People who want to look in on a living room, a nursery or a small shop often dislike a device that looks like surveillance. They need an indoor Wi-Fi security camera in the shape of a small standing astronaut, black with grey trim, that can stand on a table and follow what happens in the room. Nobody should notice the lens from across the table by day. Users speak and listen through it, pose its arms by hand, and often pick it up by the head.

Several retail brands will sell the same figure under their own names and ask for new prices every year. It is a cheap product, and cost settles most choices.

It must take a micro USB B plug, an RJ45 network plug, a microSD card and a wall bracket with a 1/4-20 screw. The maker is a consumer-goods firm with moulding, toolmaking, sheet-metal work, machining, finishing and board assembly in house or nearby, and the usual traders for motors, bearings, optics and fasteners.

| Need | Target or limit |
|---|---|
| Volume | 60,000 a year |
| Size, in any pose | at most 240 high, 135 wide, 125 mm deep |
| Mass | at most 400 g |
| Sideways aim | all round, with a gap of at most 10° |
| Vertical aim | from 10° below level to 25° above, or more |
| Speed of aim | at least 40°/s sideways, 20°/s vertically |
| Hand forcing any moving part against its end | 1 N m, no damage |
| Push of the USB plug | 35 N |
| Supply | 5 V adaptor of 2 A; 5 W in use |
| Standing | on a slope of 8°, wherever it looks |
| Sight in darkness | 5 m |
| Room | 0 to 50 °C, dry |

The designer's answer:

**What should turn**

The camera has to look almost all the way round while a USB cable and perhaps a network cable hang from it. I could put the whole figure on a turning base, but then the cables wrap round it and the motor moves all 345 g. So only the helmet moves. Torso and legs stand still with the ports in the backpack, and the helmet, about 120 g by estimate, pans and nods on a thin neck.

The helmet is a ball of 90 mm. It holds a standard 38 mm camera board, an M12 lens, a speaker and the tilt motor. Its flat underside is 1.9 mm above the torso's roof, which looks right but leaves no room to nod down. A nod of 15° would lower the chin's front edge by 7.4 mm, so the neck would have to be at least 5.5 mm longer. Instead the helmet nods only upward, through 45°, and the camera sits 15° nose-down inside it. The lens then aims from 15° below level to 30° above.

**Two small motors**

A hobby servo doesn't turn far enough for the pan, and a plain DC motor needs an encoder. A 24 mm geared stepper at 5 V does both axes: it runs to its stop at start-up and counts steps from there. It is rated 0.03 N m, and behind the driver's voltage drop I count on 0.024 N m.

- **Tilt.** With 0.024 N m the motor holds 120 g at 0.024 / (0.12 × 9.81) = 20 mm from the axis. The ball's centre is 8 mm ahead of the axis, and the motor's can sits behind it. I also keep the face thin: visor 1.2 mm, crown 1.6 mm, camera carrier 1.2 mm.
- **Pan.** To reach 45°/s in 0.1 s the head, 120 g at some 35 mm from the axis, takes 0.12 × 0.035² × 7.9 = 0.0012 N m. The wiring loom, as it winds up, may take 10 mN m, which is an estimate to be tested.

The pan motor stands shaft up under the torso's roof and drives the neck directly. Its shaft should only turn the head, not carry it, so a thin 15 × 24 × 5 mm ball bearing takes the weight and the hand loads. Bearing and motor share one moulded carrier. This is screwed to the torso's front, and two wings behind the neck rest in slots of the torso's rear. Supported only in front, the head would sag toward the backpack, and there the gap is only about 1 mm.

**Nearly a full circle, with a stop**

A slip ring for twenty wires would allow endless turning, but it is a costly bought part in a cheap product. I use a loom with a slack loop, and that needs an end stop. A lug on the neck against a fixed block loses the angle of both. At 15° and 25° they leave 320°, a gap of 40°. Squeezed into 10° together, each is 2 mm long at a radius of 23 mm. A hand's 1 N m is 43 N there, and such a lug sees 43 × 1.35 / 2.7 = 22 MPa in bending, in a sharp corner that is hit at every start-up.

So the block slides. The lug pushes a 25° slider along a track that gives it 35° of travel, and the head turns 360 − 15 − 25 + 35 = 355°. The track's end blocks are 3 mm long and 5.7 mm wide, which brings the bending down to about 6 MPa. The track is part of the acetal ring that holds the bearing down, so the slider is the only extra piece.

**The neck**

The post is 11 mm across with a 6.6 mm bore for a 3.6 mm loom. If a hand forces the nod with 1 N m, the post sees 1000 × 5.5 / 626 = 8.8 MPa, which ABS, yielding near 40 MPa, carries easily. It is moulded in two halves, so the loom is laid in and never threaded through with its plugs on. A collar in the bore grips the sleeve. One side of the neck's foot is left open, and there the loom comes out over the motor's shaft.

At the top, one side of the neck is keyed to the tilt motor's shaft and the other carries a 7 mm trunnion. A hand that twists the head sideways loads this short axle with a couple over some 12 mm, about 80 N. That is why a bracket locates the motor by its bush as well as by its ears.

**A face without a lens**

The visor is smoked polycarbonate with no opening. Lens, four infrared lamps and a daylight sensor look through it. Lamp light that bounces off its inside would fog the picture, so a 3 mm foam ring round the lens is squeezed to 2.1 mm between the carrier's dome and the visor. A tube shields the sensor. Both boards in the helmet run warm, and the carrier that holds them is therefore PC-ABS.

**Shells for 60,000 figures a year**

At this volume the shells are injection moulded in ABS, 1.6 to 2 mm thick, and split so that each half pulls straight off its core. The arms' flanged pegs and the legs' upright screw holes still need slides. Visor and crown have hooks that the two helmet halves trap as they close. The left ear cap hides the helmet's screws. All 34 screws are 2.2 mm thread-forming ones in two lengths.

The torso's halves close round a flange on each arm's peg, so an arm turns but can't be pulled off. An O-ring with 1.15 mm of room for its 1.5 mm cord gives the friction. The left arm holds the Wi-Fi antenna, clear of the boards.

The port board slides into slots in the torso's rear. Their end walls take the plug's push. The USB socket sits 15.4 mm off centre, so the nearer wall gets about 29 of the 35 N, and beside the board's rounded corner that is 29 / (0.9 × 1.2) = 27 MPa. The backpack goes over it with a hook and two screws and carries a brass 1/4-20 insert in a ribbed boss. A stamped steel plate of 26 × 19 × 3 mm, 11 g, in each toe balances the head when it looks back.

**Putting it together**

The neck is closed over the loom first. Camera, speaker and tilt motor go into the right helmet half, followed by visor, crown and neck, and the left half closes the head. The head drops into the bearing on its carrier, a snap ring holds it, and the pan motor is screwed on from below. Legs, this unit and the arms are laid into the torso's front, and the rear closes over them. Port board and backpack come last, so for service the loom, pan-motor and antenna plugs are in reach once the backpack is off.

**Against the brief**

| Need | Verdict |
|---|---|
| Size | met within 240 × 135 × 125 mm: 208 high, 214 at full nod; 120 wide; 93 deep, 113 with the head turned back and the arms forward |
| Mass | 345 of 400 g by estimate; open until the aluminium plate, for which 55 g are left, is drawn |
| Sideways aim | met, 355°, a gap of 5° where 10° is allowed |
| Vertical aim | met, −15° to +30° for −10° to +25° |
| Speed | 45 and 25°/s planned; to be tested with the loom and the aluminium plate fitted |
| 1 N m by hand | to be tested; the pan's stop and the shoulders, the tightest, stay below yield, but the tilt's stops still have to be worked out |
| USB push | to be tested: 27 MPa on one guide, and the socket's solder |
| Supply | 5 V met; 5 W missed with all running: motors, lamps and speaker alone take 0.95 × 5 = 4.75 W, so the software must rest the motors during speech; then to be tested |
| Slope of 8° | to be tested |
| 5 m in darkness | to be tested, with the visor's infrared loss worked out first |
| 50 °C room | missed: boards at some 92 °C by estimate, for chips rated to 85 °C |
| Plugs, card and bracket | met, all four in the backpack |
| Volume | met with moulds, dies and bought parts: 120,000 of each of the two leg halves, at some 40 s, are 1,333 hours a year per mould |
| Cost | not costed; parts, moulds and assembly must be priced before release |
| Lifting by the head | held level, 0.345 × 9.81 × 0.06 = 0.2 N m on the neck; to be tested with the 1 N m |
| Hidden lens, speech, arms that stay put | to be tested on samples; the visor's tint is still to be chosen |

On the slope, a centre of mass about 100 mm up moves 14 mm toward the heels at 8°, and the rear pads end 21.5 mm behind the pan axis. The turned head and the backpack use up part of the difference; how much has to be worked out, and thicker toe plates must cover any lack.

Some weak spots stay open, the heat in the helmet above all. The shoulder's two stop lugs are small: 1 N m puts 1000 / (2 × 5.3) = 94 N on each, about 23 MPa on 2.55 × 1.6 mm². If samples wear there, the lugs must grow. The boards in the closed helmet may reach some 92 °C in a 50 °C room, by estimate, and ordinary camera chips are rated to 85 °C. Before release an aluminium plate, which adds cost and some weight for the tilt motor to hold, must lead the boards' heat to the helmet's wall, and samples with it must stay under 85 °C in such a room. The model still lacks this plate, because its shape has to be worked out first: how it reaches the chips between the six plugs behind the camera board, how much of the curved wall it must cover, as ABS hardly spreads heat, and how it keeps clear of the loom, the wires and the speaker. Its weight then goes into the tilt motor's sum. The gap over the backpack depends on how little the carrier creeps at 50 °C, which isn't worked out yet; deeper ribs can stiffen it. The loom's life in its loops also needs a test.

design.py (build123d, millimetres) builds the pieces and their assembly, and ends with product, the parts list, where each made piece names the folder of its shop programs. Part 1 of 3:

FILE: design.py
"""Astronaut pan-tilt Wi-Fi camera. The backpack faces -y, the visor +y; the pan axis is z."""

import functools
import math
from itertools import accumulate

from build123d import *


X, Y, Z = Vector(1, 0, 0), Vector(0, 1, 0), Vector(0, 0, 1)
SIDES = (1, -1)
FAR = 140  # reach of a cut that goes through everything

# Mouldings
WALL, LIMB_WALL, PACK_WALL, INNER_WALL = 2.0, 1.6, 1.8, 1.5
VISOR_WALL, CROWN_WALL, MASK_WALL = 1.2, 1.6, 1.2  # thin, to keep the face light on the tilt motor
SKIN_DRAFT, DRAFT = 2.0, 0.6  # on faces that show, and on bosses and ribs
SEAM, PLAY, LEAD_IN = 0.1, 0.2, 0.4  # gap at a seam; room in a running or locating fit; chamfer where one piece enters another
LIP, LIP_HIGH, RIB = 0.95, 1.2, 1.2

# Thread-forming screws 2.2, and their bosses
SCREW_D, SHORT_SCREW, LONG_SCREW = 2.2, 6.5, 9.5
PILOT, CLEAR, HEAD_ROOM, BOSS, TUBE, SCREW_FLOOR = 1.75, 2.5, 4.6, 4.4, 7.0, 1.6
DEEP_PILOT = 17
POST_D, POST_GUSSET, DOWEL_D, DOWEL_LONG = 3.6, (10, 1.1), 1.6, 2.5  # pins that locate cemented halves

# Axes
TILT_Z, PAN_RANGE, TILT_RANGE = 162.5, 355, 45
SHOULDER_Z, ARM_SWING = 110, (-45, 75)

# Helmet, about its own centre
HELMET_Y, HELMET_R, CROWN_R, CHIN_Z = 8, 45, 45.5, -37.6
HELMET_AT = Vector(0, HELMET_Y, TILT_Z)
CHIN_R, CHIN_FLARE, CHIN_HIGH = 25.7, 30, 3  # the collar round its flat underside
SEAM_PLANE = Plane(origin=(0, 0, 0), x_dir=(-0.03, 1, 0), z_dir=(1, 0.03, 0.015))  # side view, leaning for draft
VISOR_EDGE = [(60, 36.6, 0), (17.3, 23.7, 4), (23.4, -1, 50), (14, -33, 5), (60, -41.5, 0)]  # y, z, radius
CROWN_EDGE = [(-60, 36, 0), (-2, 33, 90), (22.6, 25.3, 0), VISOR_EDGE[0], (60, 60, 0), (-60, 60, 0)]
BAND_WIDE, BAND_DEEP, BAND_PLANE = 1.1, 0.3, Plane(origin=(0, 0, 0), x_dir=Y, z_dir=(1, 0, -0.01))  # the sunk band under the crown; its edge leans the other way
VISOR_HOOK, VISOR_HOOK_WIDE = ((30, 32), (36.3, 19.5)), 16  # radius and y of its inner face
CROWN_HOOK, CROWN_HOOK_Y = ((21, 38.3), (29.5, 28.7)), (-12, 2)
CROWN_GUIDE, VISOR_GUIDE, GUIDE_HIGH = (22, 31), (32.5, 21.8), 5  # tips of the ribs beside the hooks: x and z; x and y
SLOT_WIDE, SLOT_ANGLE, SLOT_RIM, SLOT_RIM_PROUD = 15, 52, 1.8, 0.4
EAR_Z, EAR_WIDE, EAR_HIGH, EAR_X, EAR_R, EAR_EDGE = -7, 29, 41, 46.4, 54, 1.0
GRILLE_Z, GRILLE_R, GRILLE_PITCH, GRILLE_HOLE = -6, 8.6, 2.4, 1.0
EAR_PEGS, EAR_PEG_D, EAR_PEG_LONG, EAR_PEG_CORNERS = [(0, 10.5), (9, -16), (-9, -16)], 2.0, 2.4, 2.3
HELMET_SCREWS, HELMET_TUBE_X = [(2.5, 4.5), (0.8, -20.5)], -6  # under the left ear
SPEAKER_AT, SPEAKER_X, SOUND_HOLE = (-5, -6.5), 36.3, 17
SPEAKER_D, SPEAKER_RIM, SPEAKER_DEEP, MAGNET_D = 28, 2.5, 5, 14
MIC_AT, MIC_X, MIC_D, MIC_LONG, MIC_HOLE = (GRILLE_PITCH, GRILLE_Z), -41, 6, 2.7, 2  # behind a hole of the grille

# Optics, along the lens's axis from the helmet's centre
CAMERA_DIP = 15  # the chin stops level, so the lens is set to look down: it aims from 15 degrees below level to 30 above
MASK_R, MASK_SKIRT, MASK_BACK, MASK_RIM, STRAP_HIGH = 41.7, 30.5, 13, 31.2, 18
TAB_X, TAB_Z, TAB_HIGH, TAB_THICK, POCKET_X, FUNNEL_LONG, FUNNEL_ANGLE = 39, 4, 10, 1.6, 33, 2.5, 30
MASK_SCREW, MASK_FORK_WIDE = Vector(32, 7, 5.7), 6.4  # it holds the camera unit in the right half while the helmet is open
CAMERA_BOARD, CAMERA_HOLES, CAMERA_Y, BOARD_THICK, BOARD_CORNER = 38, 34, 18.2, 1.2, 2  # standard 38 mm camera board
HOLDER_SIDE, HOLDER_BASE, HOLDER_TUBE, HOLDER_HIGH, HOLDER_HOLES = 17, 7, 14.5, 13, 20
LENS_THREAD, LENS_D, LENS_BACK, LENS_COLLAR, LENS_FRONT = 12, 14, 25.7, 35.5, 41.5  # M12 x 0.5 board lens
LAMP_BOARD_D, LAMP_BOARD_BORE, LAMP_BOARD_Y, LAMP_BOARD_THICK, LAMP_SCREW_X = 40, 15.5, 30.6, 1.0, 16
LAMP_CIRCLE, LAMP_D, LAMP_HIGH = 15, 6.4, 7
DAYLIGHT_Z, DAYLIGHT_HOLE, DAYLIGHT_BORE = 14.5, 3.5, 6
SEAL_D, SEAL_THICK, SEAL_Y = 20.4, 3, 40.4  # squeezed to 2.1 between the domes of carrier and visor
CAMERA_SCREWS = [(a * CAMERA_HOLES / 2, b * CAMERA_HOLES / 2) for a in SIDES for b in SIDES]
LAMPS = [(a * LAMP_CIRCLE / math.sqrt(2), b * LAMP_CIRCLE / math.sqrt(2)) for a in SIDES for b in SIDES]

# Geared stepper 24BYJ48
CAN_D, CAN_LONG, SHAFT_OFFSET, EAR_PITCH, MOTOR_EAR_D, MOTOR_EAR_THICK, MOTOR_HOLE = 24, 19, 8, 31, 6.4, 0.8, 3.2
SHAFT_D, SHAFT_FLATS, SHAFT_LONG, FLATS_LONG, BUSH_D, BUSH_HIGH = 5, 3, 10, 6, 9, 1.5
COVER_WIDE, COVER_OUT, COVER_LONG = 13, 15.5, 15
PAN_MOTOR_Z, TILT_MOTOR_X, TILT_MOTOR_TURN = 87, 11.5, 45

# Neck
NECK_D, NECK_BORE, NECK_FOOT_D, NECK_FOOT_Z = 11, 6.6, 14.4, (123.4, 124.6)
WELL_D, DISC_D, DISC_TOP, DISC_THICK = 40, 54, 119.9, 2.0
HUB_D, HUB_HALF, TRUNNION_D, TRUNNION_LONG, SOCKET_D, LOOM_HOLE = 15, 5.5, 7, 5, 9, 5
BEARING_BORE, BEARING_D, BEARING_WIDE, BEARING_SHOULDER, BALL_D, SHIELD_SUNK = 15, 24, 5, 17.4, 2.4, 0.3  # 6802
JOURNAL_D, JOURNAL_RIB_LONG, ROTOR_END = 14.94, 4, 103.2
SNAP_GROOVE_D, SNAP_WIDE, SNAP_THICK, SNAP_GAP = 14.4, 1.75, 1.2, 4  # snap ring WR 15 and its groove
COUPLING_TOP, COUPLING_FLAT = 98.4, 3.3  # the flat lets the loom lie beside it while the neck goes through the bearing
NECK_SCREWS, NECK_LUG_HALF, ROTOR_LUG = [(-9.2, TILT_Z), (11, 115.6)], 5.3, 6
NECK_DOWELS, NECK_DOWEL_D, LOOM_GRIP_Z = [(7.4, TILT_Z - 4.6), (-10.2, 116.4)], 2, 130
BRACKET_X, BRACKET_THICK, TILT_STOP_R = 5.7, 1.8, 28

# Pan stop: the neck's lug pushes a slider to either end of its track, so that both can be stout and the head still turns nearly all round
STOP_R, STOP_WIDE, STOP_HIGH, STOP_GAP, TRACK_END_ANGLE = 23, 3, 2.4, 0.3, 7.5
LUG_ANGLE, SLIDER_ANGLE = 15, 25
SLIDER_TRAVEL, TRACK_AT = PAN_RANGE + LUG_ANGLE + SLIDER_ANGLE - 360, 270 - LUG_ANGLE / 2

# Pan carrier
PLATE_Z, PLATE_THICK, SEAT_BORE = 104, 2, 21
PLATE_OUTLINE = [(25.5, 5, 2), (25.5, 17, 3), (9, 24, 3), (9, 35.5, 2)]  # right half
PLATE_RIBS = [((6.5, 9), (6.5, 30)), ((8, 10.5), (24.5, 10.5))]  # from the bearing's seat to tongue and fork
WING_X, WING_Y, WING_WIDE, WING_CORNER = PLATE_OUTLINE[0][0], -11, 8, 2  # two wings that lie in the torso's rear
LEDGE_X, LEDGE_Y, LEDGE_LEAD = 23, (-16, -5), 1.2  # the slots that take them
GUSSETS_WIDE, FORK_WIDE, FORK_X, FORK_Y, FORK_Z = (2.5, 5), 7.6, 21.5, 8, 100.5
CLIP_AT, CLIP_LONG = (8, -26.2, 101), 3
CRUSH_RIBS, CRUSH_RIB_D, CRUSH_RIB_HIGH, CRUSH, JOURNAL_RIB_TURN = 8, 1.0, 2.9, 0.1, 35
RING_D, RING_THICK, RING_SCREW_R, RING_ANGLES = 42, 1.8, 17.5, (90, 210, 330)
PAN_POSTS = [Vector(side * EAR_PITCH / 2, SHAFT_OFFSET, PAN_MOTOR_Z) for side in SIDES]
BEARING_Z = PLATE_Z + PLATE_THICK
RING_Z = BEARING_Z + BEARING_WIDE
SLIDER_HIGH = DISC_TOP - DISC_THICK - STOP_GAP - RING_Z - RING_THICK
RING_SCREWS = [(RING_SCREW_R * math.cos(math.radians(a)), RING_SCREW_R * math.sin(math.radians(a))) for a in RING_ANGLES]

# Torso: z, half width, depth from the seam
FLOOR_Z, ROOF_Z, TORSO_FULL = 62.8, 123, 2.6
TORSO = [(64.3, 33.1, 39.6, 23.6), (68, 34.4, 40.3, 24.5), (75, 35.4, 40.8, 25), (90, 35.7, 40.5, 25), (100, 35.6, 39.5, 25), (107, 35.3, 38.2, 25),
         (116, 34.5, 35.6, 25), (120.5, 33.6, 33.8, 24.8), (122.3, 32.7, 32.3, 24), (ROOF_Z, 31, 30, 22.6)]  # z, half width, front, back
BELLY = [(FLOOR_Z, 31, 37.3), (63.3, 32.3, 38.8)]
SEAT = [(52, 5, 14), (53.1, 13, 16.8), (55.7, 21.5, 19.5), (60, 27.8, 21.8), (FLOOR_Z, 31.6, 23)]
SEAT_RIM_Y = -10.4
BELT_Z, GROOVE_WIDE, GROOVE_DEEP, RELIEF = 76.6, 1.4, 0.5, 0.7
CHEST_BARS, BEAD_R = [(93, 16), (96.8, 21.5), (100.6, 16), (111, 16)], 0.9  # z, length
COLLAR = [(0, 105.8), (5, 106.4), (9.4, 109.2), (11.8, 113.6), (12.8, 117.8), (13.2, 120.4)]  # x, z
TORSO_SCREW_X, TORSO_SCREW_Z, TORSO_TUBE_Y, LUG_THICK = 28.5, (70.8, 97), 8, 2
WINDOW_HALF, WINDOW_Z = 24.3, (79, 120.3)  # under the backpack
SOCKET_X, SOCKET_HIGH, FLANGE_SLOT, RING_GROOVE_X, RING_GROOVE_D, RING_GROOVE_WIDE = 26, 14, (27.2, 29.4), 31.45, 10.3, 1.9
O_RING_BORE, O_RING_CORD = 7.5, 1.5  # squeezed by a fifth
NOTCH_X, NOTCH_FLOOR, NOTCH_PAD_HIGH, ARM_LUG_ANGLE = 33.2, 1.3, 16.4, 30
GUIDE_X, GUIDE_WIDE, GUIDE_PLAY = 22.3, 3.4, 0.15  # guides for the port board

# Backpack
PACK_HALF, PACK_TOP, PACK_BOTTOM, PACK_SAG, PACK_CORNER, PACK_EDGE = 36, 124, 72.1, 3.2, 10, 5
PACK_FRONT, PACK_BACK = -12, -39.7
PANEL_HALF, PANEL_TOP, PANEL_CORNER, PANEL_DEEP = 30.1, 98.4, 5.6, 0.7
SCOOP_HALF, SCOOP_Z, SCOOP_DEEP, SCOOP_Y = (15, 22.4), 120.5, 0.7, -36.1
PACK_SCREW_X, PACK_SCREW_Z, PACK_SEAT_Y = 29.3, 118.2, -21
PACK_SCREWS = [Vector(side * PACK_SCREW_X, PACK_SEAT_Y, PACK_SCREW_Z) for side in SIDES]
PACK_PEG_X, PACK_PEG_Z, PACK_PEG_D = 13, 76.5, 2.4
HOOK = [(-27, 72.5, 0), (-22.5, 72.5, 0), (-22.5, 71.5, 0), (-22, 71.5, 0), (-20, 72.8, 0), (-20, 73.7, 0), (-27, 73.9, 0)]  # y, z
HOOK_WIDE, HOOK_ROOT_Y, HOOK_SLIT, HOOK_SLOT_Z = 10, -34, 0.8, (72.3, 75)
MOUNT_Z, MOUNT_HOLE, MOUNT_RING, MOUNT_PROUD, MOUNT_PIN_Z, MOUNT_PIN_D = 106.7, 6.8, 11, 0.3, 115.8, 1.5
INSERT_D, INSERT_HOLE, INSERT_LONG, MOUNT_THREAD = 8, 7.7, 8, 6.35  # 1/4-20 UNC wall bracket socket
MOUNT_RIB_PITCH, MOUNT_RIB_THICK = 9, 1.1
PORT_Z, PORT_HALF, PORT_Y = 84, 23.8, (-37.6, -6)  # the port board's top face
PORT_FACE, USB_FACE, CARD_FACE = PACK_BACK + PANEL_DEEP + 0.4, PORT_Y[0] - 0.7, PORT_Y[0] + 1
RJ45_X, RJ45_SIZE, RJ45_MOUTH, RJ45_LATCH = 13.2, (16, 21.4, 13.3), (11.9, 6.9), (6.3, 2.6)  # IEC 60603-7 jack, latch upward
USB_X, USB_SIZE, USB_OPENING = -15.4, (7.5, 5.6, 2.6), (8.6, 3.5, 1.7)  # micro USB B
CARD_X, CARD_SIZE, CARD_SLOT = -3.1, (12, 11.5, 1.6), (11.8, 2.0)  # microSD
CARD_MOUTH, CARD_Z = (11.2, 1), PORT_Z - BOARD_THICK - 0.9  # the holder's mouth, to which the slot narrows
RESET_X, RESET_Z, RESET_D = -6.6, 85.4, 2

# Arm: z, back, front, inner side, outer side, seam
ARM = [(52.3, 10, 16.5, 47, 51.2, 49.0), (53.5, 6.5, 19.6, 45.6, 54.3, 49.2), (56, 3.5, 21.6, 44.8, 57, 49.5), (60, 1.5, 21.8, 44, 58.5, 49.8),
       (64, -0.5, 19, 42.7, 58.9, 50.1), (68, -3.3, 16.2, 41.5, 58.5, 50.3), (72, -4.5, 13, 42, 57.8, 50.4), (75, -6, 11.8, 42.3, 57.7, 50.4),
       (79, -9.3, 9.4, 41.3, 58.4, 50.2), (83, -11, 10.4, 39.9, 58.7, 49.8), (87, -11.3, 9.3, 38.8, 58.7, 49.4), (91, -10.8, 11.4, 37.8, 58.5, 48.8),
       (95, -9.8, 11.7, 36.8, 58, 47.9), (97, -8.6, 12.4, 35.8, 56.8, 47.3), (98.6, -7.2, 13.8, 34.4, 54.1, 46.7), (101, -7.3, 15.7, 32.2, 53.7, 45.8), (105, -7.8, 17, 29, 53.2, 44.3),
       (110, -7.8, 17.2, 27, 52.3, 42.6), (115, -6.5, 16, 27, 50, 41), (118, -4.4, 14, 28, 47, 39.8), (120, -1.8, 11.4, 30, 43.8, 39), (121, 1.5, 8, 33, 40.6, 38.6)]
ARM_FULL, ARM_X = 2.3, 36.1
PAD_AT, PAD_SIZE, PAD_PROUD = (4.6, 111.2), (8.2, 7.2), 0.9
ELBOW_Z, CUFF_AT, CUFF_SLOPE, THUMB_Y, THUMB_Z, CREASE_WIDE = 99, (6, 68), 13, 14.5, (54.5, 62), 0.8
WRIST_AT, WRIST_D, WRIST_X, DIAL_D, DIAL_DEEP = (5.6, 68.8), 8, 59.8, 5.4, 0.3
PEG_D, PEG_BORE, PEG_END, FLANGE_D, PEG_HUB, PEG_HUB_X, SHOULDER_WALL = 8, 3.6, 25.8, 11, 13.2, 35.4, 2.4
PEG_HOLE = PEG_D + PLAY
ARM_PINS = [(11.5, 60, 49.8), (5, 101.5, 45.7)]  # y, z, seam
ANTENNA_AT, ANTENNA_SIZE = (53.6, 1.5, 82), (0.3, 6, 22)

# Leg, about its own seam: z, back, front, half width
LEG_X, LEG_FULL, BOOT_FULL = 19.8, 4.2, 4.2
LEG = [(11, -9, 17.4, 15.5), (16, -9, 18.2, 15.5), (18.6, -9.2, 19.8, 15.7), (20.6, -10.6, 21.4, 16.8), (24, -10, 23.2, 16.9), (27.5, -6.2, 24.5, 16.8), (30.5, -1.2, 25.2, 16.6),
       (33.5, 0.4, 25.4, 16.6), (37, -1.6, 25.3, 16.7), (41, -6, 24.6, 17), (46, -9, 23.2, 17.3), (51, -9.5, 20.6, 17.3), (56, -9.3, 16.2, 17.2),
       (60, -8.6, 11.3, 16.4), (62, -7.4, 7.8, 14.6), (FLOOR_Z - 0.05, -5.8, 4.6, 12.4)]
BOOT = [(0, -21.1, 38.2, 19.2), (1, -20.8, 37.9, 18.9), (1.8, -19.2, 36.2, 17.4), (3.5, -18.9, 35.4, 17.2), (5.5, -18.8, 32.6, 17.2), (7.2, -18, 26, 17), (8.4, -16.6, 20.5, 16.3), (9.1, -13.6, 16, 14.4)]
SOLE_TOP = Location((0, -1.5, 8.35), (-5.7, 0, 0))  # high at the heel
SOLE = [(0.5, -21.8, 35.9, 18.4), (1.2, -22.4, 36.5, 19), (3, -22.5, 36.6, 19.1), (12, -22.7, 36.8, 19.3)]
KNEE_LINE = Location((0, 13, 33.4), (9, 0, 0))
KNEE_PANEL, SHIN_PANEL, PANEL_PROUD = (18.6, 36.4, 45), (19, 15.6, 24), 0.3  # width, bottom, top
HEEL_TAB, HEEL_TAB_PROUD = (15, 15, 29), 1.1
THIGH_PLATE, THIGH_CORNER, THIGH_THICK = (25.4, 48, 59.6), 4, 1.0
KEY_WIDE, KEY_Y, KEY_Z, KEY_BACK_Z, KEY_FLANGE = 11, (-10, 21), 46, 54.5, 2
KEY_TOP = FLOOR_Z + WALL + 0.3
LEG_SCREW_Y, LEG_SCREW_Z = 17, 70.8
LEG_PINS = [(5, 52), (14, 31), (-2, 21)]
SOLE_SCREW, SOLE_SEAT_Z, SOLE_BOSS_HIGH = (10.5, 8), 7.8, 6
FEET_Y, FOOT_SIZE, FOOT_CORNER, FOOT_HIGH = (-17.5, 31.5), (20, 8), 3, 0.5
BALLAST_Y, BALLAST_SIZE, BALLAST_CORNER, BALLAST_THICK, BALLAST_PITCH, BALLAST_HOLE = 21.5, (26, 19), 5, 3, 12, 3
BALLAST_Z = SOLE[0][0] + WALL

# Sockets of 1 mm pitch with their plugs
SOCKET_DEEP, SOCKET_TALL, LOOM_SOCKET = 3, 5.4, (13, 4.8, 6)
CAMERA_SOCKETS = {"loom": (0, 14.6), "tilt": (9.5, -15.6), "lamps": (0, -15.6), "filter": (-10.6, 15.6), "speaker": (15.4, 8), "microphone": (-15.4, 8)}  # x, z
PORT_SOCKETS = {"loom": (-3.4, -27.9), "pan": (-14.9, -29.4), "aerial": (-19.4, -23.8)}  # x, y: behind the torso, where a finger reaches them while the backpack is off
LAMP_SOCKET_Z, AERIAL_TALL, AERIAL_LONG = -14.5, 2.5, 3
COAX_D, WIRE_D, WIRE_PITCH = 1.13, 0.6, 0.8
# The loom: twenty stranded FEP wires of 0.5 in a braided sleeve. USB is a twisted pair of 90 ohms in a shield, Ethernet two twisted pairs of 100 ohms,
# and the card's clock is twisted with a ground
LOOM_D, LOOM_GRIP = 3.6, 3.4


# ---------------------------------------------------------------- modelling aids

def block(xs, ys, zs):
    """A box between two values on each axis."""
    (x0, x1), (y0, y1), (z0, z1) = sorted(xs), sorted(ys), sorted(zs)
    return Solid.make_box(x1 - x0, y1 - y0, z1 - z0, Plane((x0, y0, z0)))


ALL = (-2 * FAR, 2 * FAR)
UP = (Align.CENTER, Align.CENTER, Align.MIN)
DOWN = (Align.CENTER, Align.CENTER, Align.MAX)


def pin(tip, way, d, length, draft=DRAFT):
    """A round boss or core pin, d across at its tip, that widens along way by its draft."""
    plane, root = Plane(Vector(tip), z_dir=way), d / 2 + length * math.tan(math.radians(draft))
    return Solid.make_cone(d / 2, root, length, plane) if draft else Solid.make_cylinder(d / 2, length, plane)


def rib(tip, way, across, wide, thick, length, draft=DRAFT):
    """A rib, wide (along across) by thick at its tip, that widens along way by its draft."""
    across, more = Vector(across).normalized(), length * math.tan(math.radians(draft))
    up = across.cross(way)
    return Solid.make_wedge(wide, length, thick, -more, -more, wide + more, thick + more, Plane(Vector(tip) - across * wide / 2 - up * thick / 2, across, up))


def outline(corners):
    """A sketch through corners (u, v, radius)."""
    with BuildSketch() as sketch:
        with BuildLine():
            Polyline([corner[:2] for corner in corners], close=True)
        make_face()
        for u, v, radius in corners:
            if radius:
                fillet(sketch.vertices().sort_by_distance((u, v, 0))[0], radius)
    return sketch.sketch


def both_sides(corners):
    """The corners of a right half, and their mirror images."""
    return [*corners, *((-u, v, radius) for u, v, radius in reversed(corners))]


def prism(sketch, plane, start, end):
    """A sketch on a plane, extruded between two distances from it."""
    with BuildPart() as part:
        extrude(plane.offset(start) * sketch, end - start, dir=plane.z_dir)
    return part.part


FRONT_VIEW = Plane((0, 0, 0), X, -Y)  # u is x, v is z, distances run toward -y


def faired(rows):
    """Rows at fine steps, on curves that pass through the given ones and never overshoot them."""
    steps = [chord(a, b) for a, b in zip(rows, rows[1:])]
    rates = [[(v - u) / h for u, v in zip(a, b)] for a, b, h in zip(rows, rows[1:], steps)]
    slopes = [rates[0], *([2 * p * q / (p + q) if p * q > 0 else 0 for p, q in zip(a, b)] for a, b in zip(rates, rates[1:])), rates[-1]]
    fine = []
    for k, h in enumerate(steps):
        count = math.ceil(8 * h)
        for t in (i / count for i in range(count)):
            fine.append([(1 + 2 * t) * (1 - t) ** 2 * a + t * (1 - t) ** 2 * h * p + t * t * (3 - 2 * t) * b + t * t * (t - 1) * h * q
                         for a, b, p, q in zip(rows[k], rows[k + 1], slopes[k], slopes[k + 1])])
    return [*fine, list(rows[-1])]


def chord(a, b):
    return math.hypot(b[0] - a[0], max(abs(v - u) for u, v in zip(a[1:], b[1:])))


def inset(rows, wall, open_below):
    """The rows of the surface that lies wall inside these (outside, if negative)."""
    low, high = rows[0][0] + (0 if open_below else max(wall, 0)), rows[-1][0] - max(wall, 0)
    least, inner = min if wall > 0 else max, []
    for z in (low + (high - low) * k / 300 for k in range(301)):
        near = [(row, math.copysign(math.sqrt(wall**2 - (row[0] - z) ** 2), wall)) for row in rows if abs(row[0] - z) <= abs(wall)]
        seam = min(near, key=lambda pair: abs(pair[0][0] - z))[0][4]
        inner.append([z, -least(-row[1] - off for row, off in near), least(row[2] - off for row, off in near), least(row[3] - off for row, off in near), seam])
    inner = [row for row in inner if row[2] - row[1] > 2 and row[3] - row[4] > 0.3]
    return [[low - 1, *inner[0][1:]], *inner] if open_below else inner


def evenly(rows, count):
    """So many rows at even steps: a loft through uneven sections bulges."""
    run, out, k = [0, *accumulate(chord(a, b) for a, b in zip(rows, rows[1:]))], [], 0
    for s in (run[-1] * i / (count - 1) for i in range(count)):
        while k < len(rows) - 2 and run[k + 1] < s:
            k += 1
        out.append([u + (v - u) * (s - run[k]) / (run[k + 1] - run[k]) for u, v in zip(rows[k], rows[k + 1])])
    return out


def section(row, full, across, pull, slope):
    """Half a superellipse that stands on the seam and leans in by the draft; its plane falls by slope along the pull."""
    z, start, end, crest, seam = row
    half, high = (end - start) / 2, crest - seam
    lean = min(high * math.tan(math.radians(SKIN_DRAFT)), half / 2)
    place = lambda u, h: across * u + pull * h - Z * (slope * h)
    origin, points = across * (start + half) + pull * seam + Z * z, []
    for t in (math.pi * k / 14 for k in range(15)):
        size = (abs(math.cos(t)) ** full + abs(math.sin(t)) ** full) ** (-1 / full)
        points.append(origin + place((half - lean * size * math.sin(t)) * size * math.cos(t), high * size * math.sin(t)))
    ends = [place(-lean, way * high) * (math.pi / 14) for way in SIDES]
    return Wire([Edge.make_spline(points, ends, parameters=list(range(15)), scale=False), Edge.make_line(points[-1], points[0])])


def sculpt(rows, full, pull, wall=0.0, past=0.0, slopes=(0, 0), count=40, open_below=False):
    """The half of a body that stands on its seam toward pull, lofted through level rows (z, from, to, crest, seam); crest and seam count along pull.
    wall: the surface so far inside. past: it begins so far behind the seam. slopes: the draft of its bottom and top."""
    fine, (low, high) = faired(rows), (rows[0][0], rows[-1][0])
    wires = []
    for z, start, end, crest, seam in evenly(inset(fine, wall, open_below) if wall else fine, count):
        slope = math.tan(math.radians(slopes[0] + (slopes[1] - slopes[0]) * (z - low) / (high - low)))
        wires.append(section((z + slope * past, start, end, crest, seam - past), full, Y if pull.X else X, pull, slope))
    return Solid.make_loft(wires)


def mirrored(shape):
    with BuildPart() as part:
        add(shape.mirror(Plane.YZ))
    return part.part


# ---------------------------------------------------------------- helmet

def ball(radius):
    """A sphere with its poles on x and its seam in front, clear of the helmet's cuts."""
    return Solid.make_sphere(radius, Plane((0, 0, 0), Y, X))


def helmet_body(wall):
    """The ball, cut flat below with the right half's draft, wall inside its skin."""
    with BuildPart() as part:
        add(ball(HELMET_R - wall))
        if not wall:
            add(pin((0, 0, CHIN_Z), Z, 2 * CHIN_R, CHIN_HIGH, CHIN_FLARE))
        split(bisect_by=Plane((0, 0, CHIN_Z + wall), z_dir=(-math.tan(math.radians(1)), 0, 1)))
    return part.part


def zone(edge, gap, plane=SEAM_PLANE):
    """The right side of the room that visor or crown takes: its edge in side view, widened by gap."""
    with BuildSketch() as sketch:
        add(outline(edge))
        offset(amount=gap, kind=Kind.INTERSECTION)
    return prism(sketch.sketch, plane, -5, CROWN_R + 2)


def neck_slot(wide):
    """The room that the neck sweeps in the helmet's underside and back; its front end is the stop with the chin down."""
    pivot, back = Vector(0, -HELMET_Y, 0), Vector(0, -math.sin(math.radians(SLOT_ANGLE)), -math.cos(math.radians(SLOT_ANGLE)))
    front, near, far = pivot - Y * ((SLOT_WIDE - NECK_D) / 2 - 0.03), 30, 60
    with BuildPart() as part:
        with BuildSketch(Plane.YZ):
            Polygon(*[(p.Y, p.Z) for p in (pivot + back * near, pivot + back * far, front - Z * far, front - Z * near)], align=None)
        extrude(amount=wide / 2, both=True)
        for start, way in ((front, -Z), (pivot, back)):
            add(pin(start + way * near, way, wide, far - near, 0))
    return part.part


def tilt_stop():
    """A web in the back of the helmet, whose edge meets the neck at the top of the nod."""
    turn = math.radians(TILT_RANGE)
    down, back = Vector(0, -math.sin(turn), -math.cos(turn)), Vector(0, -math.cos(turn), math.sin(turn))
    return rib(-Y * HELMET_Y + down * TILT_STOP_R + back * (NECK_D / 2 + 0.03 + HELMET_R / 4), X, back, HELMET_R / 2, RIB, HELMET_R)


def tilt_motor_plane():
    """The tilt motor's face, in the helmet: the shaft points to -x, the can lies up and back."""
    turn = math.radians(TILT_MOTOR_TURN)
    return Plane((TILT_MOTOR_X, -HELMET_Y, 0), (0, -math.cos(turn), -math.sin(turn)), -X)


def tilt_motor_ears():
    return [tilt_motor_plane().from_local_coords((side * EAR_PITCH / 2, SHAFT_OFFSET, 0)) for side in SIDES]


def ear_peg_tip(y, z):
    return Vector(math.sqrt(HELMET_R**2 - y * y - z * z) - EAR_PEG_LONG, y, z)


def dipped(point):
    """A point or way of the camera unit, in the helmet."""
    return Vector(point).rotate(Axis.X, -CAMERA_DIP)


def round_tab(x, way, more, length, draft=DRAFT):
    """The section of the camera carrier's tab, larger by more, drawn along way from x."""
    return rib(dipped((x, MASK_BACK + TAB_THICK / 2, TAB_Z)), way, dipped(Z), TAB_HIGH + more, TAB_THICK + more, length, draft)


def hook_guide(tip, across, wide):
    """Two ribs with a lead-in, which close in on the sides of a hook and keep crown or visor from sliding."""
    gap, lead = wide + 2 * GUIDE_PLAY, 1.5
    with BuildPart() as part:
        add(rib(tip, X, across, gap + 2 * RIB, GUIDE_HIGH, HELMET_R / 3))
        add(rib(tip, X, across, gap, 2 * GUIDE_HIGH, HELMET_R / 3, -DRAFT), mode=Mode.SUBTRACT)
        add(rib(Vector(tip) + X * lead, -X, across, gap - SEAM, 2 * GUIDE_HIGH, lead, 25), mode=Mode.SUBTRACT)
    return part.part


def helmet_half(fittings, holes, tongue):
    """A half of the helmet, lying on +x, with the fittings that stand in it."""
    with BuildPart() as room:
        add(helmet_body(WALL))
        add(round_tab(POCKET_X, X, 2 * WALL, HELMET_R - POCKET_X), mode=Mode.SUBTRACT)
        add(hook_guide((CROWN_GUIDE[0], sum(CROWN_HOOK_Y) / 2, CROWN_GUIDE[1]), Y, CROWN_HOOK_Y[1] - CROWN_HOOK_Y[0]), mode=Mode.SUBTRACT)
        add(hook_guide((*VISOR_GUIDE, 0), Z, VISOR_HOOK_WIDE), mode=Mode.SUBTRACT)
        add([tilt_stop(), *fittings], mode=Mode.SUBTRACT)
    with BuildPart() as rim:
        add(ball(HELMET_R + SLOT_RIM_PROUD))
        add(neck_slot(SLOT_WIDE + 2 * SLOT_RIM), mode=Mode.INTERSECT)
        add(block(ALL, (-FAR, -HELMET_Y), (CHIN_Z + 3, 0)), mode=Mode.INTERSECT)
    with BuildPart() as band:
        add(zone(CROWN_EDGE, BAND_WIDE, BAND_PLANE))
        add(ball(HELMET_R - BAND_DEEP), mode=Mode.SUBTRACT)
    with BuildPart() as lip:
        with BuildSketch(Plane.YZ):
            Circle(HELMET_R - WALL + LIP + (0.05 if tongue else 0.15))
            Circle(HELMET_R - WALL + (0.05 if tongue else -0.5), mode=Mode.SUBTRACT)
            with Locations((-HELMET_R, 0)):
                Rectangle(HELMET_R, -2 * (CHIN_Z + 2 * WALL), mode=Mode.INTERSECT)
        extrude(amount=-LIP_HIGH if tongue else LIP_HIGH + PLAY)
    with BuildPart() as part:
        add(helmet_body(0))
        add(rim.part)
        add(room.part, mode=Mode.SUBTRACT)
        split(bisect_by=Plane.YZ)
        add(lip.part, mode=Mode.ADD if tongue else Mode.SUBTRACT)
        for opening in (zone(VISOR_EDGE, SEAM), zone(CROWN_EDGE, SEAM), band.part, neck_slot(SLOT_WIDE)):
            add(opening, mode=Mode.SUBTRACT)
        add(round_tab(TAB_X + PLAY, -X, SEAM, TAB_X - POCKET_X + 1), mode=Mode.SUBTRACT)  # pocket for the camera carrier, and its funnel
        add(round_tab(POCKET_X + FUNNEL_LONG, -X, SEAM, FUNNEL_LONG, FUNNEL_ANGLE), mode=Mode.SUBTRACT)
        add([pin(ear_peg_tip(y, z) - X * WALL, X, EAR_PEG_D, 3 * WALL, 0) for y, z in EAR_PEGS], mode=Mode.SUBTRACT)
        add(holes, mode=Mode.SUBTRACT)
    return part.part


def pilot(mouth, way, deep):
    """The cored hole for a screw."""
    return pin(mouth, way, PILOT, deep, -DRAFT)


def make_helmet_right():
    speaker = Vector(SPEAKER_X, *SPEAKER_AT)
    with BuildPart() as speaker_seat:
        add(pin(speaker - X * SPEAKER_RIM, X, SPEAKER_D + PLAY + 2 * RIB, HELMET_R))
        add(pin(speaker, -X, SPEAKER_D + PLAY, SPEAKER_RIM, 0), mode=Mode.SUBTRACT)
        add(pin(speaker, X, SPEAKER_D - 2, HELMET_R, -DRAFT), mode=Mode.SUBTRACT)
    ears, mask_screw = tilt_motor_ears(), dipped(MASK_SCREW)
    bosses = [pin(tip, X, BOSS, HELMET_R) for tip in (mask_screw, *(ear + X * MOTOR_EAR_THICK for ear in ears))]
    spigots = [pin(ear + X * SEAM, X, MOTOR_HOLE - SEAM, WALL) for ear in ears]  # they enter the motor's ears, and set its shaft in line with the left journal
    holes = [pin((SPEAKER_X, -1, GRILLE_Z), X, SOUND_HOLE, HELMET_R, 0), pilot(mask_screw, X, SHORT_SCREW), *(pilot(ear, X, DEEP_PILOT) for ear in ears)]
    return helmet_half([speaker_seat.part, *bosses, *spigots], holes, tongue=True)


def make_helmet_left():
    journal, mic = Vector(HUB_HALF + PLAY, -HELMET_Y, 0), Vector(-MIC_X, *MIC_AT)
    tubes = [Vector(-HELMET_TUBE_X, y, z) for y, z in HELMET_SCREWS]
    fittings = [pin(journal, X, TRUNNION_D + 0.3 + 2 * RIB, HELMET_R), pin(mic - X * MIC_LONG, X, MIC_D + 2 * RIB, HELMET_R), *(pin(tube, X, TUBE, HELMET_R) for tube in tubes)]
    holes = [pin(journal, X, TRUNNION_D + 0.3, HELMET_R - WALL - journal.X - 2, -DRAFT), pin(mic, -X, MIC_D + SEAM, MIC_LONG, 0), pin(mic, X, MIC_HOLE, HELMET_R, 0)]
    holes += [pin(journal + X * LEAD_IN, -X, TRUNNION_D + PLAY, LEAD_IN, 45)]
    holes += [hole for tube in tubes for hole in (pin(tube, X, CLEAR, 2 * SCREW_FLOOR, 0), pin(tube + X * SCREW_FLOOR, X, HEAD_ROOM, HELMET_R))]
    return mirrored(helmet_half(fittings, holes, tongue=False))


def helmet_panel(radius, wall, edge, hook_line, axis, hook_box):
    """Visor or crown: a patch of the ball, with a hook on each side that lies under the helmet's wall."""
    (near_r, near), (far_r, far) = hook_line
    with BuildPart() as hook:
        add(ball(HELMET_R - WALL - SEAM))
        with BuildPart():  # its root reaches into the panel
            add(ball(radius - wall / 2))
            add(zone(edge, -SEAM / 2), mode=Mode.INTERSECT)
        with BuildPart(mode=Mode.INTERSECT):
            with BuildSketch(Plane((0, 0, 0), X, X.cross(axis.direction))):
                Polygon((near_r, near), (far_r, far), (HELMET_R, far), (HELMET_R, near), align=None)
            revolve(axis=axis)
        add(hook_box, mode=Mode.INTERSECT)
    with BuildPart() as part:
        add(ball(radius))
        add(ball(radius - wall), mode=Mode.SUBTRACT)
        add(zone(edge, -SEAM / 2), mode=Mode.INTERSECT)
        add(hook.part)
        split(bisect_by=Plane.YZ)
        mirror(about=Plane.YZ)
    return part.part


def make_visor():
    """Smoked and polished: it mirrors the room, and passes daylight and infrared."""
    return helmet_panel(HELMET_R, VISOR_WALL, VISOR_EDGE, VISOR_HOOK, Axis.Y, block((0, FAR), ALL, (-VISOR_HOOK_WIDE / 2, VISOR_HOOK_WIDE / 2)))


def make_crown():
    return helmet_panel(CROWN_R, CROWN_WALL, CROWN_EDGE, CROWN_HOOK, Axis.Z, block((0, FAR), CROWN_HOOK_Y, ALL))


def grille():
    """Holes on a hexagonal grid, within a circle."""
    spots = [((column + row % 2 / 2) * GRILLE_PITCH, row * GRILLE_PITCH * math.sqrt(3) / 2) for row in range(-5, 6) for column in range(-5, 6)]
    return [(y, GRILLE_Z + z) for y, z in spots if math.hypot(y, z) < GRILLE_R - 0.5]


def make_ear_cap():
    with BuildPart() as part:
        for x, more in ((EAR_X - 16, 0.6), (EAR_X + 1, -0.2)):
            with BuildSketch(Plane.YZ.offset(x)):
                with Locations((0, EAR_Z)):
                    Ellipse(EAR_WIDE / 2 + more, EAR_HIGH / 2 + more)
        loft(ruled=True)
        add(Solid.make_sphere(EAR_R, Plane((EAR_X - EAR_R, 0, 0), -X, Z)), mode=Mode.INTERSECT)
        fillet(part.faces().filter_by(GeomType.SPHERE).edges(), EAR_EDGE)
        add(Solid.make_sphere(HELMET_R + 0.02, Plane((0, 0, 0), -X, Z)), mode=Mode.SUBTRACT)
        for y, z in EAR_PEGS:
            with BuildSketch(Plane(ear_peg_tip(y, z), Y, X)):
                RegularPolygon(EAR_PEG_CORNERS / 2, 6)
            extrude(amount=EAR_PEG_LONG + 1)
        with BuildSketch(Plane.YZ):
            with Locations(grille()):
                Circle(GRILLE_HOLE / 2)
        extrude(amount=FAR, mode=Mode.SUBTRACT)
    return part.part


def mask_body(wall):
    with BuildPart() as part:
        add(Solid.make_sphere(MASK_R - wall, Plane((0, 0, 0), X, Y)))
        add(pin((0, MASK_BACK - wall, 0), Y, 2 * (MASK_SKIRT - wall), MASK_R, -1), mode=Mode.INTERSECT)
    return part.part


def mask_windows():
    """The skirt is cut away above and below the two straps that carry the tabs."""
    return [rib((0, MASK_RIM, side * (STRAP_HIGH + FAR) / 2 + side), -Y, X, FAR, FAR, MASK_RIM, 3) for side in SIDES]


def make_camera_carrier():
    posts = [*((x, CAMERA_Y, z) for x, z in CAMERA_SCREWS), *((side * LAMP_SCREW_X, LAMP_BOARD_Y, 0) for side in SIDES)]
    sensor, fork = Vector(0, LAMP_BOARD_Y + SEAM / 2, DAYLIGHT_Z), MASK_SCREW - Vector(SCREW_FLOOR / 2, CLEAR, 0)
    with BuildPart() as screen:  # a tube from the lamp board to the visor keeps the lamps' light off the daylight sensor
        add(pin(sensor, Y, DAYLIGHT_BORE + 2 * RIB, MASK_R))
        add(pin(sensor, Y, DAYLIGHT_BORE, MASK_R, -DRAFT), mode=Mode.SUBTRACT)
    with BuildPart() as snout:
        add(pin((0, HELMET_R, DAYLIGHT_Z), -Y, DAYLIGHT_HOLE + 2 * RIB, HELMET_R - MASK_RIM))
        add(Solid.make_sphere(HELMET_R - VISOR_WALL - SEAM, Plane((0, 0, 0), X, Y)), mode=Mode.INTERSECT)
    with BuildPart() as room:
        add(mask_body(MASK_WALL))
        add(mask_windows())
        add([screen.part, *(pin(post, Y, BOSS, MASK_R) for post in posts)], mode=Mode.SUBTRACT)
    with BuildPart() as part:
        add(mask_body(0))
        add(snout.part)
        with BuildSketch(FRONT_VIEW.offset(-MASK_BACK)):
            with Locations((0, TAB_Z)):
                RectangleRounded(2 * TAB_X, TAB_HIGH, 1.5)
        extrude(amount=-TAB_THICK)
        add(room.part, mode=Mode.SUBTRACT)
        add(rib(fork, Y, Z, MASK_FORK_WIDE, SCREW_FLOOR - SEAM, MASK_BACK - fork.Y))  # fork for the screw
        with BuildSketch(Plane(MASK_SCREW - Y * CLEAR, Y, X)):
            SlotCenterToCenter(2 * CLEAR, CLEAR)
        extrude(amount=WALL, both=True, mode=Mode.SUBTRACT)
        add([pilot(Vector(x, y, z), Y, math.sqrt((MASK_R - MASK_WALL) ** 2 - x * x - z * z) - y) for x, y, z in posts], mode=Mode.SUBTRACT)
        with BuildSketch(FRONT_VIEW):
            Circle(LENS_D / 2 + PLAY)
            with Locations(LAMPS):
                Circle(LAMP_D / 2 + 0.4)
            with Locations((0, DAYLIGHT_Z)):
                Circle(DAYLIGHT_HOLE / 2)
        extrude(amount=-FAR, mode=Mode.SUBTRACT)
    return part.part


def make_lens_seal():
    with BuildPart() as part:
        with BuildSketch():
            Circle(SEAL_D / 2)
            Circle(LENS_D / 2 + PLAY, mode=Mode.SUBTRACT)
        extrude(amount=SEAL_THICK)
    return part.part


def make_tilt_bracket():
    ears, back = [(ear.Y, ear.Z) for ear in tilt_motor_ears()], BRACKET_X + BRACKET_THICK
    collar, bush, clear = TILT_MOTOR_X - SEAM, TILT_MOTOR_X - BUSH_HIGH, SOCKET_D / 2 + 0.3
    with BuildPart() as part:
        with BuildSketch(Plane.YZ.offset(BRACKET_X)):
            with BuildLine():
                Polyline(ears[0], HELMET_SCREWS[1], HELMET_SCREWS[0], ears[1], close=True)
            make_face()
            offset(amount=TUBE / 2 + 0.7)
        extrude(amount=BRACKET_THICK, dir=X)
        for y, z in ears:
            add(pin((TILT_MOTOR_X, y, z), -X, TUBE, TILT_MOTOR_X - back))
            add([pin((TILT_MOTOR_X - SCREW_FLOOR, y, z), -X, HEAD_ROOM, FAR), pin((0, y, z), X, CLEAR, FAR, 0)], mode=Mode.SUBTRACT)
        for y, z in HELMET_SCREWS:
            add(pin((HELMET_TUBE_X, y, z), X, BOSS, BRACKET_X - HELMET_TUBE_X))
            add(pilot(Vector(HELMET_TUBE_X, y, z), X, BRACKET_X - HELMET_TUBE_X), mode=Mode.SUBTRACT)
        add(pin((collar, -HELMET_Y, 0), -X, BUSH_D + 2 * INNER_WALL, collar - back))  # collar: it centres the bracket on the motor's bush, and the neck's socket runs clear inside it
        with BuildSketch(Plane((0, -HELMET_Y, 0))):
            seat = (BUSH_D + SEAM / 2) / 2
            Polygon((BRACKET_X, 0), (BRACKET_X, clear + LEAD_IN), (BRACKET_X + LEAD_IN, clear + SEAM / 2), (bush - LEAD_IN, clear), (bush, seat), (collar - LEAD_IN, seat), (collar, seat + LEAD_IN), (collar, 0), align=None)
        revolve(axis=Axis((0, -HELMET_Y, 0), X), mode=Mode.SUBTRACT)
    return part.part


# ---------------------------------------------------------------- neck and pan drive

def shaft_section(play):
    """The stepper's shaft with its two flats."""
    with BuildSketch() as sketch:
        Circle(SHAFT_D / 2 + play)
        Rectangle(SHAFT_FLATS + 2 * play, 2 * SHAFT_D, mode=Mode.INTERSECT)
    return sketch.sketch


def shaft_socket(mouth, way, across):
    """The room for the flats of a stepper's shaft, from its mouth along way, with a lead-in."""
    plane = Plane(Vector(mouth), across, way)
    with BuildPart() as part:
        extrude(plane * shaft_section(0.02), FLATS_LONG, dir=way)
        extrude(plane.offset(LEAD_IN) * shaft_section(0.02), 2 * LEAD_IN, dir=-way, taper=-35)
    return part.part


PAN_SOCKET = (Z * (PAN_MOTOR_Z + SHAFT_LONG - FLATS_LONG + PLAY), Z, X)
TILT_SOCKET = (Vector(TILT_MOTOR_X - SHAFT_LONG + FLATS_LONG - PLAY, 0, TILT_Z), -X, Y)


def neck_hollow():
    """The loom's way through the neck, with a collar that grips its sleeve."""
    wide, hub = BEARING_BORE / 2 - WALL, Vector(0, 0, TILT_Z)
    with BuildPart() as bore:
        with BuildSketch(Plane.XZ.rotated((0, 0, 180))):
            Polygon((0, COUPLING_TOP), (wide - WALL, COUPLING_TOP), (wide, COUPLING_TOP + WALL), (wide, NECK_FOOT_Z[0] - WALL), (NECK_BORE / 2, NECK_FOOT_Z[1] - 1), (NECK_BORE / 2, LOOM_GRIP_Z - RIB),
                    (LOOM_GRIP / 2, LOOM_GRIP_Z - RIB / 2), (LOOM_GRIP / 2, LOOM_GRIP_Z + RIB / 2), (NECK_BORE / 2, LOOM_GRIP_Z + RIB), (NECK_BORE / 2, TILT_Z), (0, TILT_Z), align=None)
        revolve(axis=Axis.Z)
    return [bore.part, pin(hub + X * (NECK_BORE / 2 + SEAM), -X, HUB_D - 2 * PACK_WALL, HUB_HALF), pin(hub, Z, LOOM_HOLE, HUB_D, 0)]


def neck_half(lug):
    """Rotor, turntable, post and tilt hub, on +x; the rotor's screw lug is so thick."""
    journal, groove, under = JOURNAL_D / 2, BEARING_Z - SNAP_THICK - SEAM, DISC_TOP - DISC_THICK
    hub, lean = Vector(0, 0, TILT_Z), DISC_D / 2 * math.tan(math.radians(DRAFT))
    with BuildPart() as disc:
        add(prism(outline([(0, under, 0), (DISC_D / 2, under + lean, 0), (DISC_D / 2, DISC_TOP - lean, 0), (0, DISC_TOP, 0)]), FRONT_VIEW, -FAR, FAR))
        add(pin((0, 0, 0), Z, DISC_D, FAR, 0), mode=Mode.INTERSECT)
    with BuildPart() as part:
        with BuildSketch(Plane.XZ.rotated((0, 0, 180))):
            add(outline([(0, ROTOR_END, 0), (journal - LEAD_IN, ROTOR_END, 0), (journal, ROTOR_END + LEAD_IN, 0), (journal, groove, 0), (SNAP_GROOVE_D / 2, groove, 0), (SNAP_GROOVE_D / 2, BEARING_Z, 0),
                         (journal, BEARING_Z, 0), (journal, RING_Z, 0), (BEARING_SHOULDER / 2, RING_Z, 0), (BEARING_SHOULDER / 2, under + 1, 0), (NECK_FOOT_D / 2, under + 1, 0),
                         (NECK_FOOT_D / 2, NECK_FOOT_Z[0], 1), (NECK_D / 2, NECK_FOOT_Z[1], 1), (NECK_D / 2, TILT_Z, 0), (0, TILT_Z, 0)]))
        revolve(axis=Axis.Z)
        with Locations((0, 0, RING_Z)), PolarLocations((BEARING_BORE - CRUSH_RIB_D + CRUSH) / 2, 2, -JOURNAL_RIB_TURN, 4 * JOURNAL_RIB_TURN):  # crush ribs take up the last play in the bearing's bore
            Cylinder(CRUSH_RIB_D / 2, JOURNAL_RIB_LONG, align=DOWN)
            with Locations((0, 0, -JOURNAL_RIB_LONG)):
                Cone(CRUSH_RIB_D / 4, CRUSH_RIB_D / 2, CRUSH_RIB_D / 2, align=DOWN)
        add(disc.part)
        add(pin(hub + X * HUB_HALF, -X, HUB_D, HUB_HALF + 1))
        add(pin((NECK_LUG_HALF, *NECK_SCREWS[0]), -X, TUBE, NECK_LUG_HALF + 1))
        add([pin((NECK_LUG_HALF - 1, y, z), -X, BOSS, NECK_LUG_HALF) for y, z in NECK_DOWELS])
        add(rib((lug, NECK_SCREWS[1][0] - 0.4, RING_Z + RING_THICK + 0.3 + ROTOR_LUG / 2), -X, Y, ROTOR_LUG, ROTOR_LUG, lug + 1))
        split(bisect_by=Plane.YZ)
        for cut in neck_hollow():
            add(cut, mode=Mode.SUBTRACT)
    return part.part


def stop_lug():
    """It hangs under the turntable, from the seam to a radial face."""
    under, end = DISC_TOP - DISC_THICK, Y.rotate(Axis.Z, -LUG_ANGLE)
    near, far = STOP_R - STOP_WIDE / 2 - 0.5, STOP_R + STOP_WIDE / 2 + 0.5
    corners = [Y * near, end * ((near + SEAM) / end.Y), end * far, Y * far]
    with BuildPart() as part:
        add(prism(outline([(corner.X, corner.Y, 0) for corner in corners]), Plane.XY, under - 2 * STOP_HIGH, under + 1))
        split(bisect_by=Plane((0, 0, under - STOP_HIGH), z_dir=(-math.tan(math.radians(DRAFT)), 0, 1)))
    return part.part

def make_neck_right():
    """It ends under the snap ring, and leaves this whole side open for the loom."""
    with BuildPart() as part:
        add([neck_half(NECK_LUG_HALF), stop_lug()])
        add([pin((-WALL, y, z), X, NECK_DOWEL_D - SEAM, WALL + 0.5, 1) for y, z in NECK_DOWELS])
        add(pin(TILT_SOCKET[0], -X, SOCKET_D, FLATS_LONG - PLAY, 0))
        chamfer(part.faces().filter_by(Plane.YZ).sort_by_distance(TILT_SOCKET[0])[0].edges(), LEAD_IN)
        add(shaft_socket(*TILT_SOCKET), mode=Mode.SUBTRACT)
        add([pilot(Vector(0, y, z), X, NECK_LUG_HALF + 1) for y, z in NECK_SCREWS], mode=Mode.SUBTRACT)
    return part.part


def pan_coupling():
    """A closed socket for the pan motor's shaft, which reaches across the seam and hangs on half a cup."""
    foot, wide = PAN_SOCKET[0].Z, JOURNAL_D / 2 - LEAD_IN
    with BuildPart() as part:
        with BuildSketch(Plane.XZ.rotated((0, 0, 180))):
            Polygon((0, COUPLING_TOP - 3), (SOCKET_D / 2, COUPLING_TOP - 3), (wide, COUPLING_TOP + 1), (wide, ROTOR_END), (0, ROTOR_END), align=None)
        revolve(axis=Axis.Z)
        split(bisect_by=Plane.YZ)
        with BuildSketch(Plane.XZ.rotated((0, 0, 180))):
            Polygon((0, foot), (SOCKET_D / 2, foot + 0.3), (SOCKET_D / 2, COUPLING_TOP - 0.3), (0, COUPLING_TOP), align=None)
        revolve(axis=Axis.Z)
        split(bisect_by=Plane.YZ.offset(-COUPLING_FLAT))
        add([neck_hollow()[0], shaft_socket(*PAN_SOCKET)], mode=Mode.SUBTRACT)
    return part.part


def make_neck_left():
    hub = Vector(0, 0, TILT_Z)
    with BuildPart() as part:
        add([neck_half(SCREW_FLOOR), pan_coupling()])
        add([pin((0, y, z), X, NECK_DOWEL_D + SEAM, DOWEL_LONG, 0) for y, z in NECK_DOWELS], mode=Mode.SUBTRACT)
        add(pin(hub + X * HUB_HALF, X, TRUNNION_D, TRUNNION_LONG, -DRAFT))
        chamfer(part.faces().filter_by(Plane.YZ).sort_by_distance(hub + X * HUB_D)[0].edges(), LEAD_IN)
        add(pin(hub + X * (HUB_HALF + TRUNNION_LONG - INNER_WALL), -X, TRUNNION_D - 2 * INNER_WALL, HUB_D), mode=Mode.SUBTRACT)
        add([pin((0, y, z), X, CLEAR, NECK_LUG_HALF, 0) for y, z in NECK_SCREWS], mode=Mode.SUBTRACT)
        add(pin((SCREW_FLOOR, *NECK_SCREWS[0]), X, HEAD_ROOM, NECK_LUG_HALF), mode=Mode.SUBTRACT)
    return mirrored(part.part)


def make_pan_carrier():
    clip_x, clip_y, clip_z = CLIP_AT
    with BuildPart() as part:
        with BuildSketch(Plane.XY.offset(PLATE_Z)):
            add(outline(both_sides(PLATE_OUTLINE)))
            Circle(RING_D / 2)
            with Locations((0, WING_Y)):
                RectangleRounded(2 * WING_X, WING_WIDE, WING_CORNER)
            with Locations((clip_x, clip_y - LOOM_GRIP / 2 - WALL - PLAY)):
                RectangleRounded(2 * CLIP_LONG + 1, RING_D / 2, 1, align=(Align.CENTER, Align.MIN))
        extrude(amount=PLATE_THICK)
        add(pin((0, 0, RING_Z), -Z, BEARING_D + 2 * PACK_WALL, BEARING_WIDE, SKIN_DRAFT))
        add([pin((x, y, RING_Z), -Z, BOSS, BEARING_WIDE) for x, y in RING_SCREWS])
        for post, side in zip(PAN_POSTS, SIDES):
            for start, end in ([Vector(side * x, y, RING_Z - LEAD_IN) for x, y in line] for line in PLATE_RIBS):
                add(rib((start + end) / 2, -Z, end - start, (end - start).length, RIB, BEARING_WIDE))
            add(pin(post, Z, BOSS, PLATE_Z - post.Z))
            add([rib(post + way * (wide / 2 + BOSS / 4) + Z, Z, way, wide, RIB, PLATE_Z - post.Z - 1) for way, wide in zip((X * side, Y), GUSSETS_WIDE)])
            add(rib((clip_x, clip_y + side * (LOOM_GRIP + WALL) / 2, clip_z - LOOM_D / 2), Z, X, CLIP_LONG, WALL, PLATE_Z - clip_z + LOOM_D / 2))  # clip that grips the loom's sleeve
            add(rib((side * FORK_X, FORK_Y + LUG_THICK / 2, FORK_Z - 3), Z, X, FORK_WIDE, LUG_THICK - 0.06, PLATE_Z - FORK_Z + 3.5, 0.5))  # fork, screwed to the torso's front
            with BuildSketch(FRONT_VIEW.offset(1 - FORK_Y)):
                with Locations((side * FORK_X, FORK_Z - CLEAR)):
                    SlotCenterToCenter(2 * CLEAR, CLEAR, rotation=90)
            extrude(amount=-2 * LUG_THICK, mode=Mode.SUBTRACT)
        add([pin((0, 0, BEARING_Z), Z, BEARING_D + PLAY, BEARING_WIDE), pin((0, 0, PLATE_Z), Z, SEAT_BORE, PLATE_THICK, 2)], mode=Mode.SUBTRACT)
        with Locations((0, 0, BEARING_Z)), PolarLocations((BEARING_D + CRUSH_RIB_D) / 2 - CRUSH, CRUSH_RIBS, 20):  # crush ribs take up the moulding's scatter
            Cylinder(CRUSH_RIB_D / 2, CRUSH_RIB_HIGH, align=UP)
            with Locations((0, 0, CRUSH_RIB_HIGH)):
                Cone(CRUSH_RIB_D / 2, CRUSH_RIB_D / 4, CRUSH_RIB_D, align=UP)
        add([pilot(Vector(x, y, RING_Z), -Z, BEARING_WIDE + 0.8) for x, y in RING_SCREWS], mode=Mode.SUBTRACT)
        for post in PAN_POSTS:  # cored from both ends
            add([pilot(post, Z, SHORT_SCREW), pin(post + Z * SHORT_SCREW, Z, CLEAR - PLAY, BEARING_Z - post.Z - SHORT_SCREW)], mode=Mode.SUBTRACT)
    return part.part


def track_arc(wide, angle):
    """A stretch of the pan stop's track, so wide and so long, opposite the neck's lug."""
    ways = [X.rotate(Axis.Z, TRACK_AT + turn) * DISC_D for turn in (-angle / 2, 0, angle / 2)]
    with BuildSketch() as sketch:
        Circle(STOP_R + wide / 2)
        Circle(STOP_R - wide / 2, mode=Mode.SUBTRACT)
        Polygon((0, 0), *((way.X, way.Y) for way in ways), align=None, mode=Mode.INTERSECT)
    return sketch.sketch


def make_retaining_ring():
    """It clamps the bearing's outer ring, and carries the track of the pan stop."""
    wide, angle = STOP_WIDE + 2 * GUIDE_PLAY, SLIDER_ANGLE + SLIDER_TRAVEL
    walls = track_arc(wide + 2 * RIB, angle + 2 * TRACK_END_ANGLE)
    with BuildPart() as part:
        with BuildSketch():
            Circle(RING_D / 2)
            add(walls)
            Circle(SEAT_BORE / 2, mode=Mode.SUBTRACT)
            with Locations(RING_SCREWS):
                Circle(CLEAR / 2, mode=Mode.SUBTRACT)
        extrude(amount=RING_THICK)
        with BuildSketch(Plane.XY.offset(RING_THICK)):
            add(walls)
            add(track_arc(wide, angle), mode=Mode.SUBTRACT)
        extrude(amount=SLIDER_HIGH - STOP_HIGH, taper=DRAFT)
    return part.part


def make_stop_slider():
    """The turntable keeps it in its track. It is widest at its top, where its gate stands clear above the track's wall."""
    with BuildPart() as part:
        with BuildSketch(Plane.XY.offset(SLIDER_HIGH)):
            add(track_arc(STOP_WIDE, SLIDER_ANGLE))
        extrude(amount=-SLIDER_HIGH, taper=DRAFT)
    return part.part


# ---------------------------------------------------------------- torso and backpack

@functools.cache
def torso_body(side, wall=0.0, past=0.5):
    """The front (1) or rear (-1) half of the torso."""
    rows = [*(BELLY if side > 0 else SEAT), *((z, half, front if side > 0 else back) for z, half, front, back in TORSO)]
    return sculpt([(z, -half, half, deep, 0) for z, half, deep in rows], TORSO_FULL, Y * side, wall, past, (-0.7 if side > 0 else -2, 1.2), 48)


def key_outline(more, flare=0.0):
    """The leg's key seen from above: round in front, square behind. Its slot flares toward the torso's seam."""
    half, centre, back = KEY_WIDE / 2 + more, KEY_Y[1] - KEY_WIDE / 2, KEY_Y[0] - more
    flank = [(half, centre), *([(half + flare, 0)] if flare else []), (half, back + 0.8), (half - 0.7, back + 0.1)]
    with BuildSketch() as sketch:
        with BuildLine():
            Polyline(*flank, (0, back), *((-x, y) for x, y in reversed(flank)))
            ThreePointArc((half, centre), (0, centre + half), (-half, centre))
        make_face()
    return sketch.sketch


def shoulder_sectors(start, end, radius):
    """Two opposite sectors about the shoulder in side view, between two angles that count forward from straight down."""
    turns = [math.radians(angle) for angle in (start, (start + end) / 2, end)]
    with BuildSketch() as sketch:
        for side in SIDES:
            Polygon((0, 0), *((side * 2 * radius * math.sin(turn), -side * 2 * radius * math.cos(turn)) for turn in turns), align=None)
        Circle(radius, mode=Mode.INTERSECT)
        Circle(PEG_BORE / 2 + PLAY)
    return sketch.sketch


SHOULDER_VIEW = Plane((0, 0, SHOULDER_Z), Y, X)
ARM_LUG = [side * ARM_LUG_ANGLE / 2 - sum(ARM_SWING) / 2 for side in (-1, 1)]


def torso_openings():
    """What the seam of the torso cuts in half: the neck's well, the shoulder sockets and the slots for the legs."""
    cuts = [pin((0, 0, ROOF_Z - 2 * WALL), Z, WELL_D, FAR, 0)]
    notches = shoulder_sectors(ARM_LUG[0] + ARM_SWING[0] - 0.3, ARM_LUG[1] + ARM_SWING[1] + 0.3, PEG_HUB / 2 + PLAY)  # what the arm's two lugs sweep
    for side in SIDES:
        cuts += [pin((side * (SOCKET_X - 1), 0, SHOULDER_Z), X * side, PEG_HOLE, FAR, 0),
                 pin((side * (RING_GROOVE_X - RING_GROOVE_WIDE / 2), 0, SHOULDER_Z), X * side, RING_GROOVE_D, RING_GROOVE_WIDE, 0),
                 prism(notches, SHOULDER_VIEW, side * NOTCH_X, side * FAR),
                 prism(key_outline(SEAM, PLAY), Plane((side * LEG_X, 0, 0)), FLOOR_Z - 0.5, KEY_TOP + 0.5)]
    return cuts
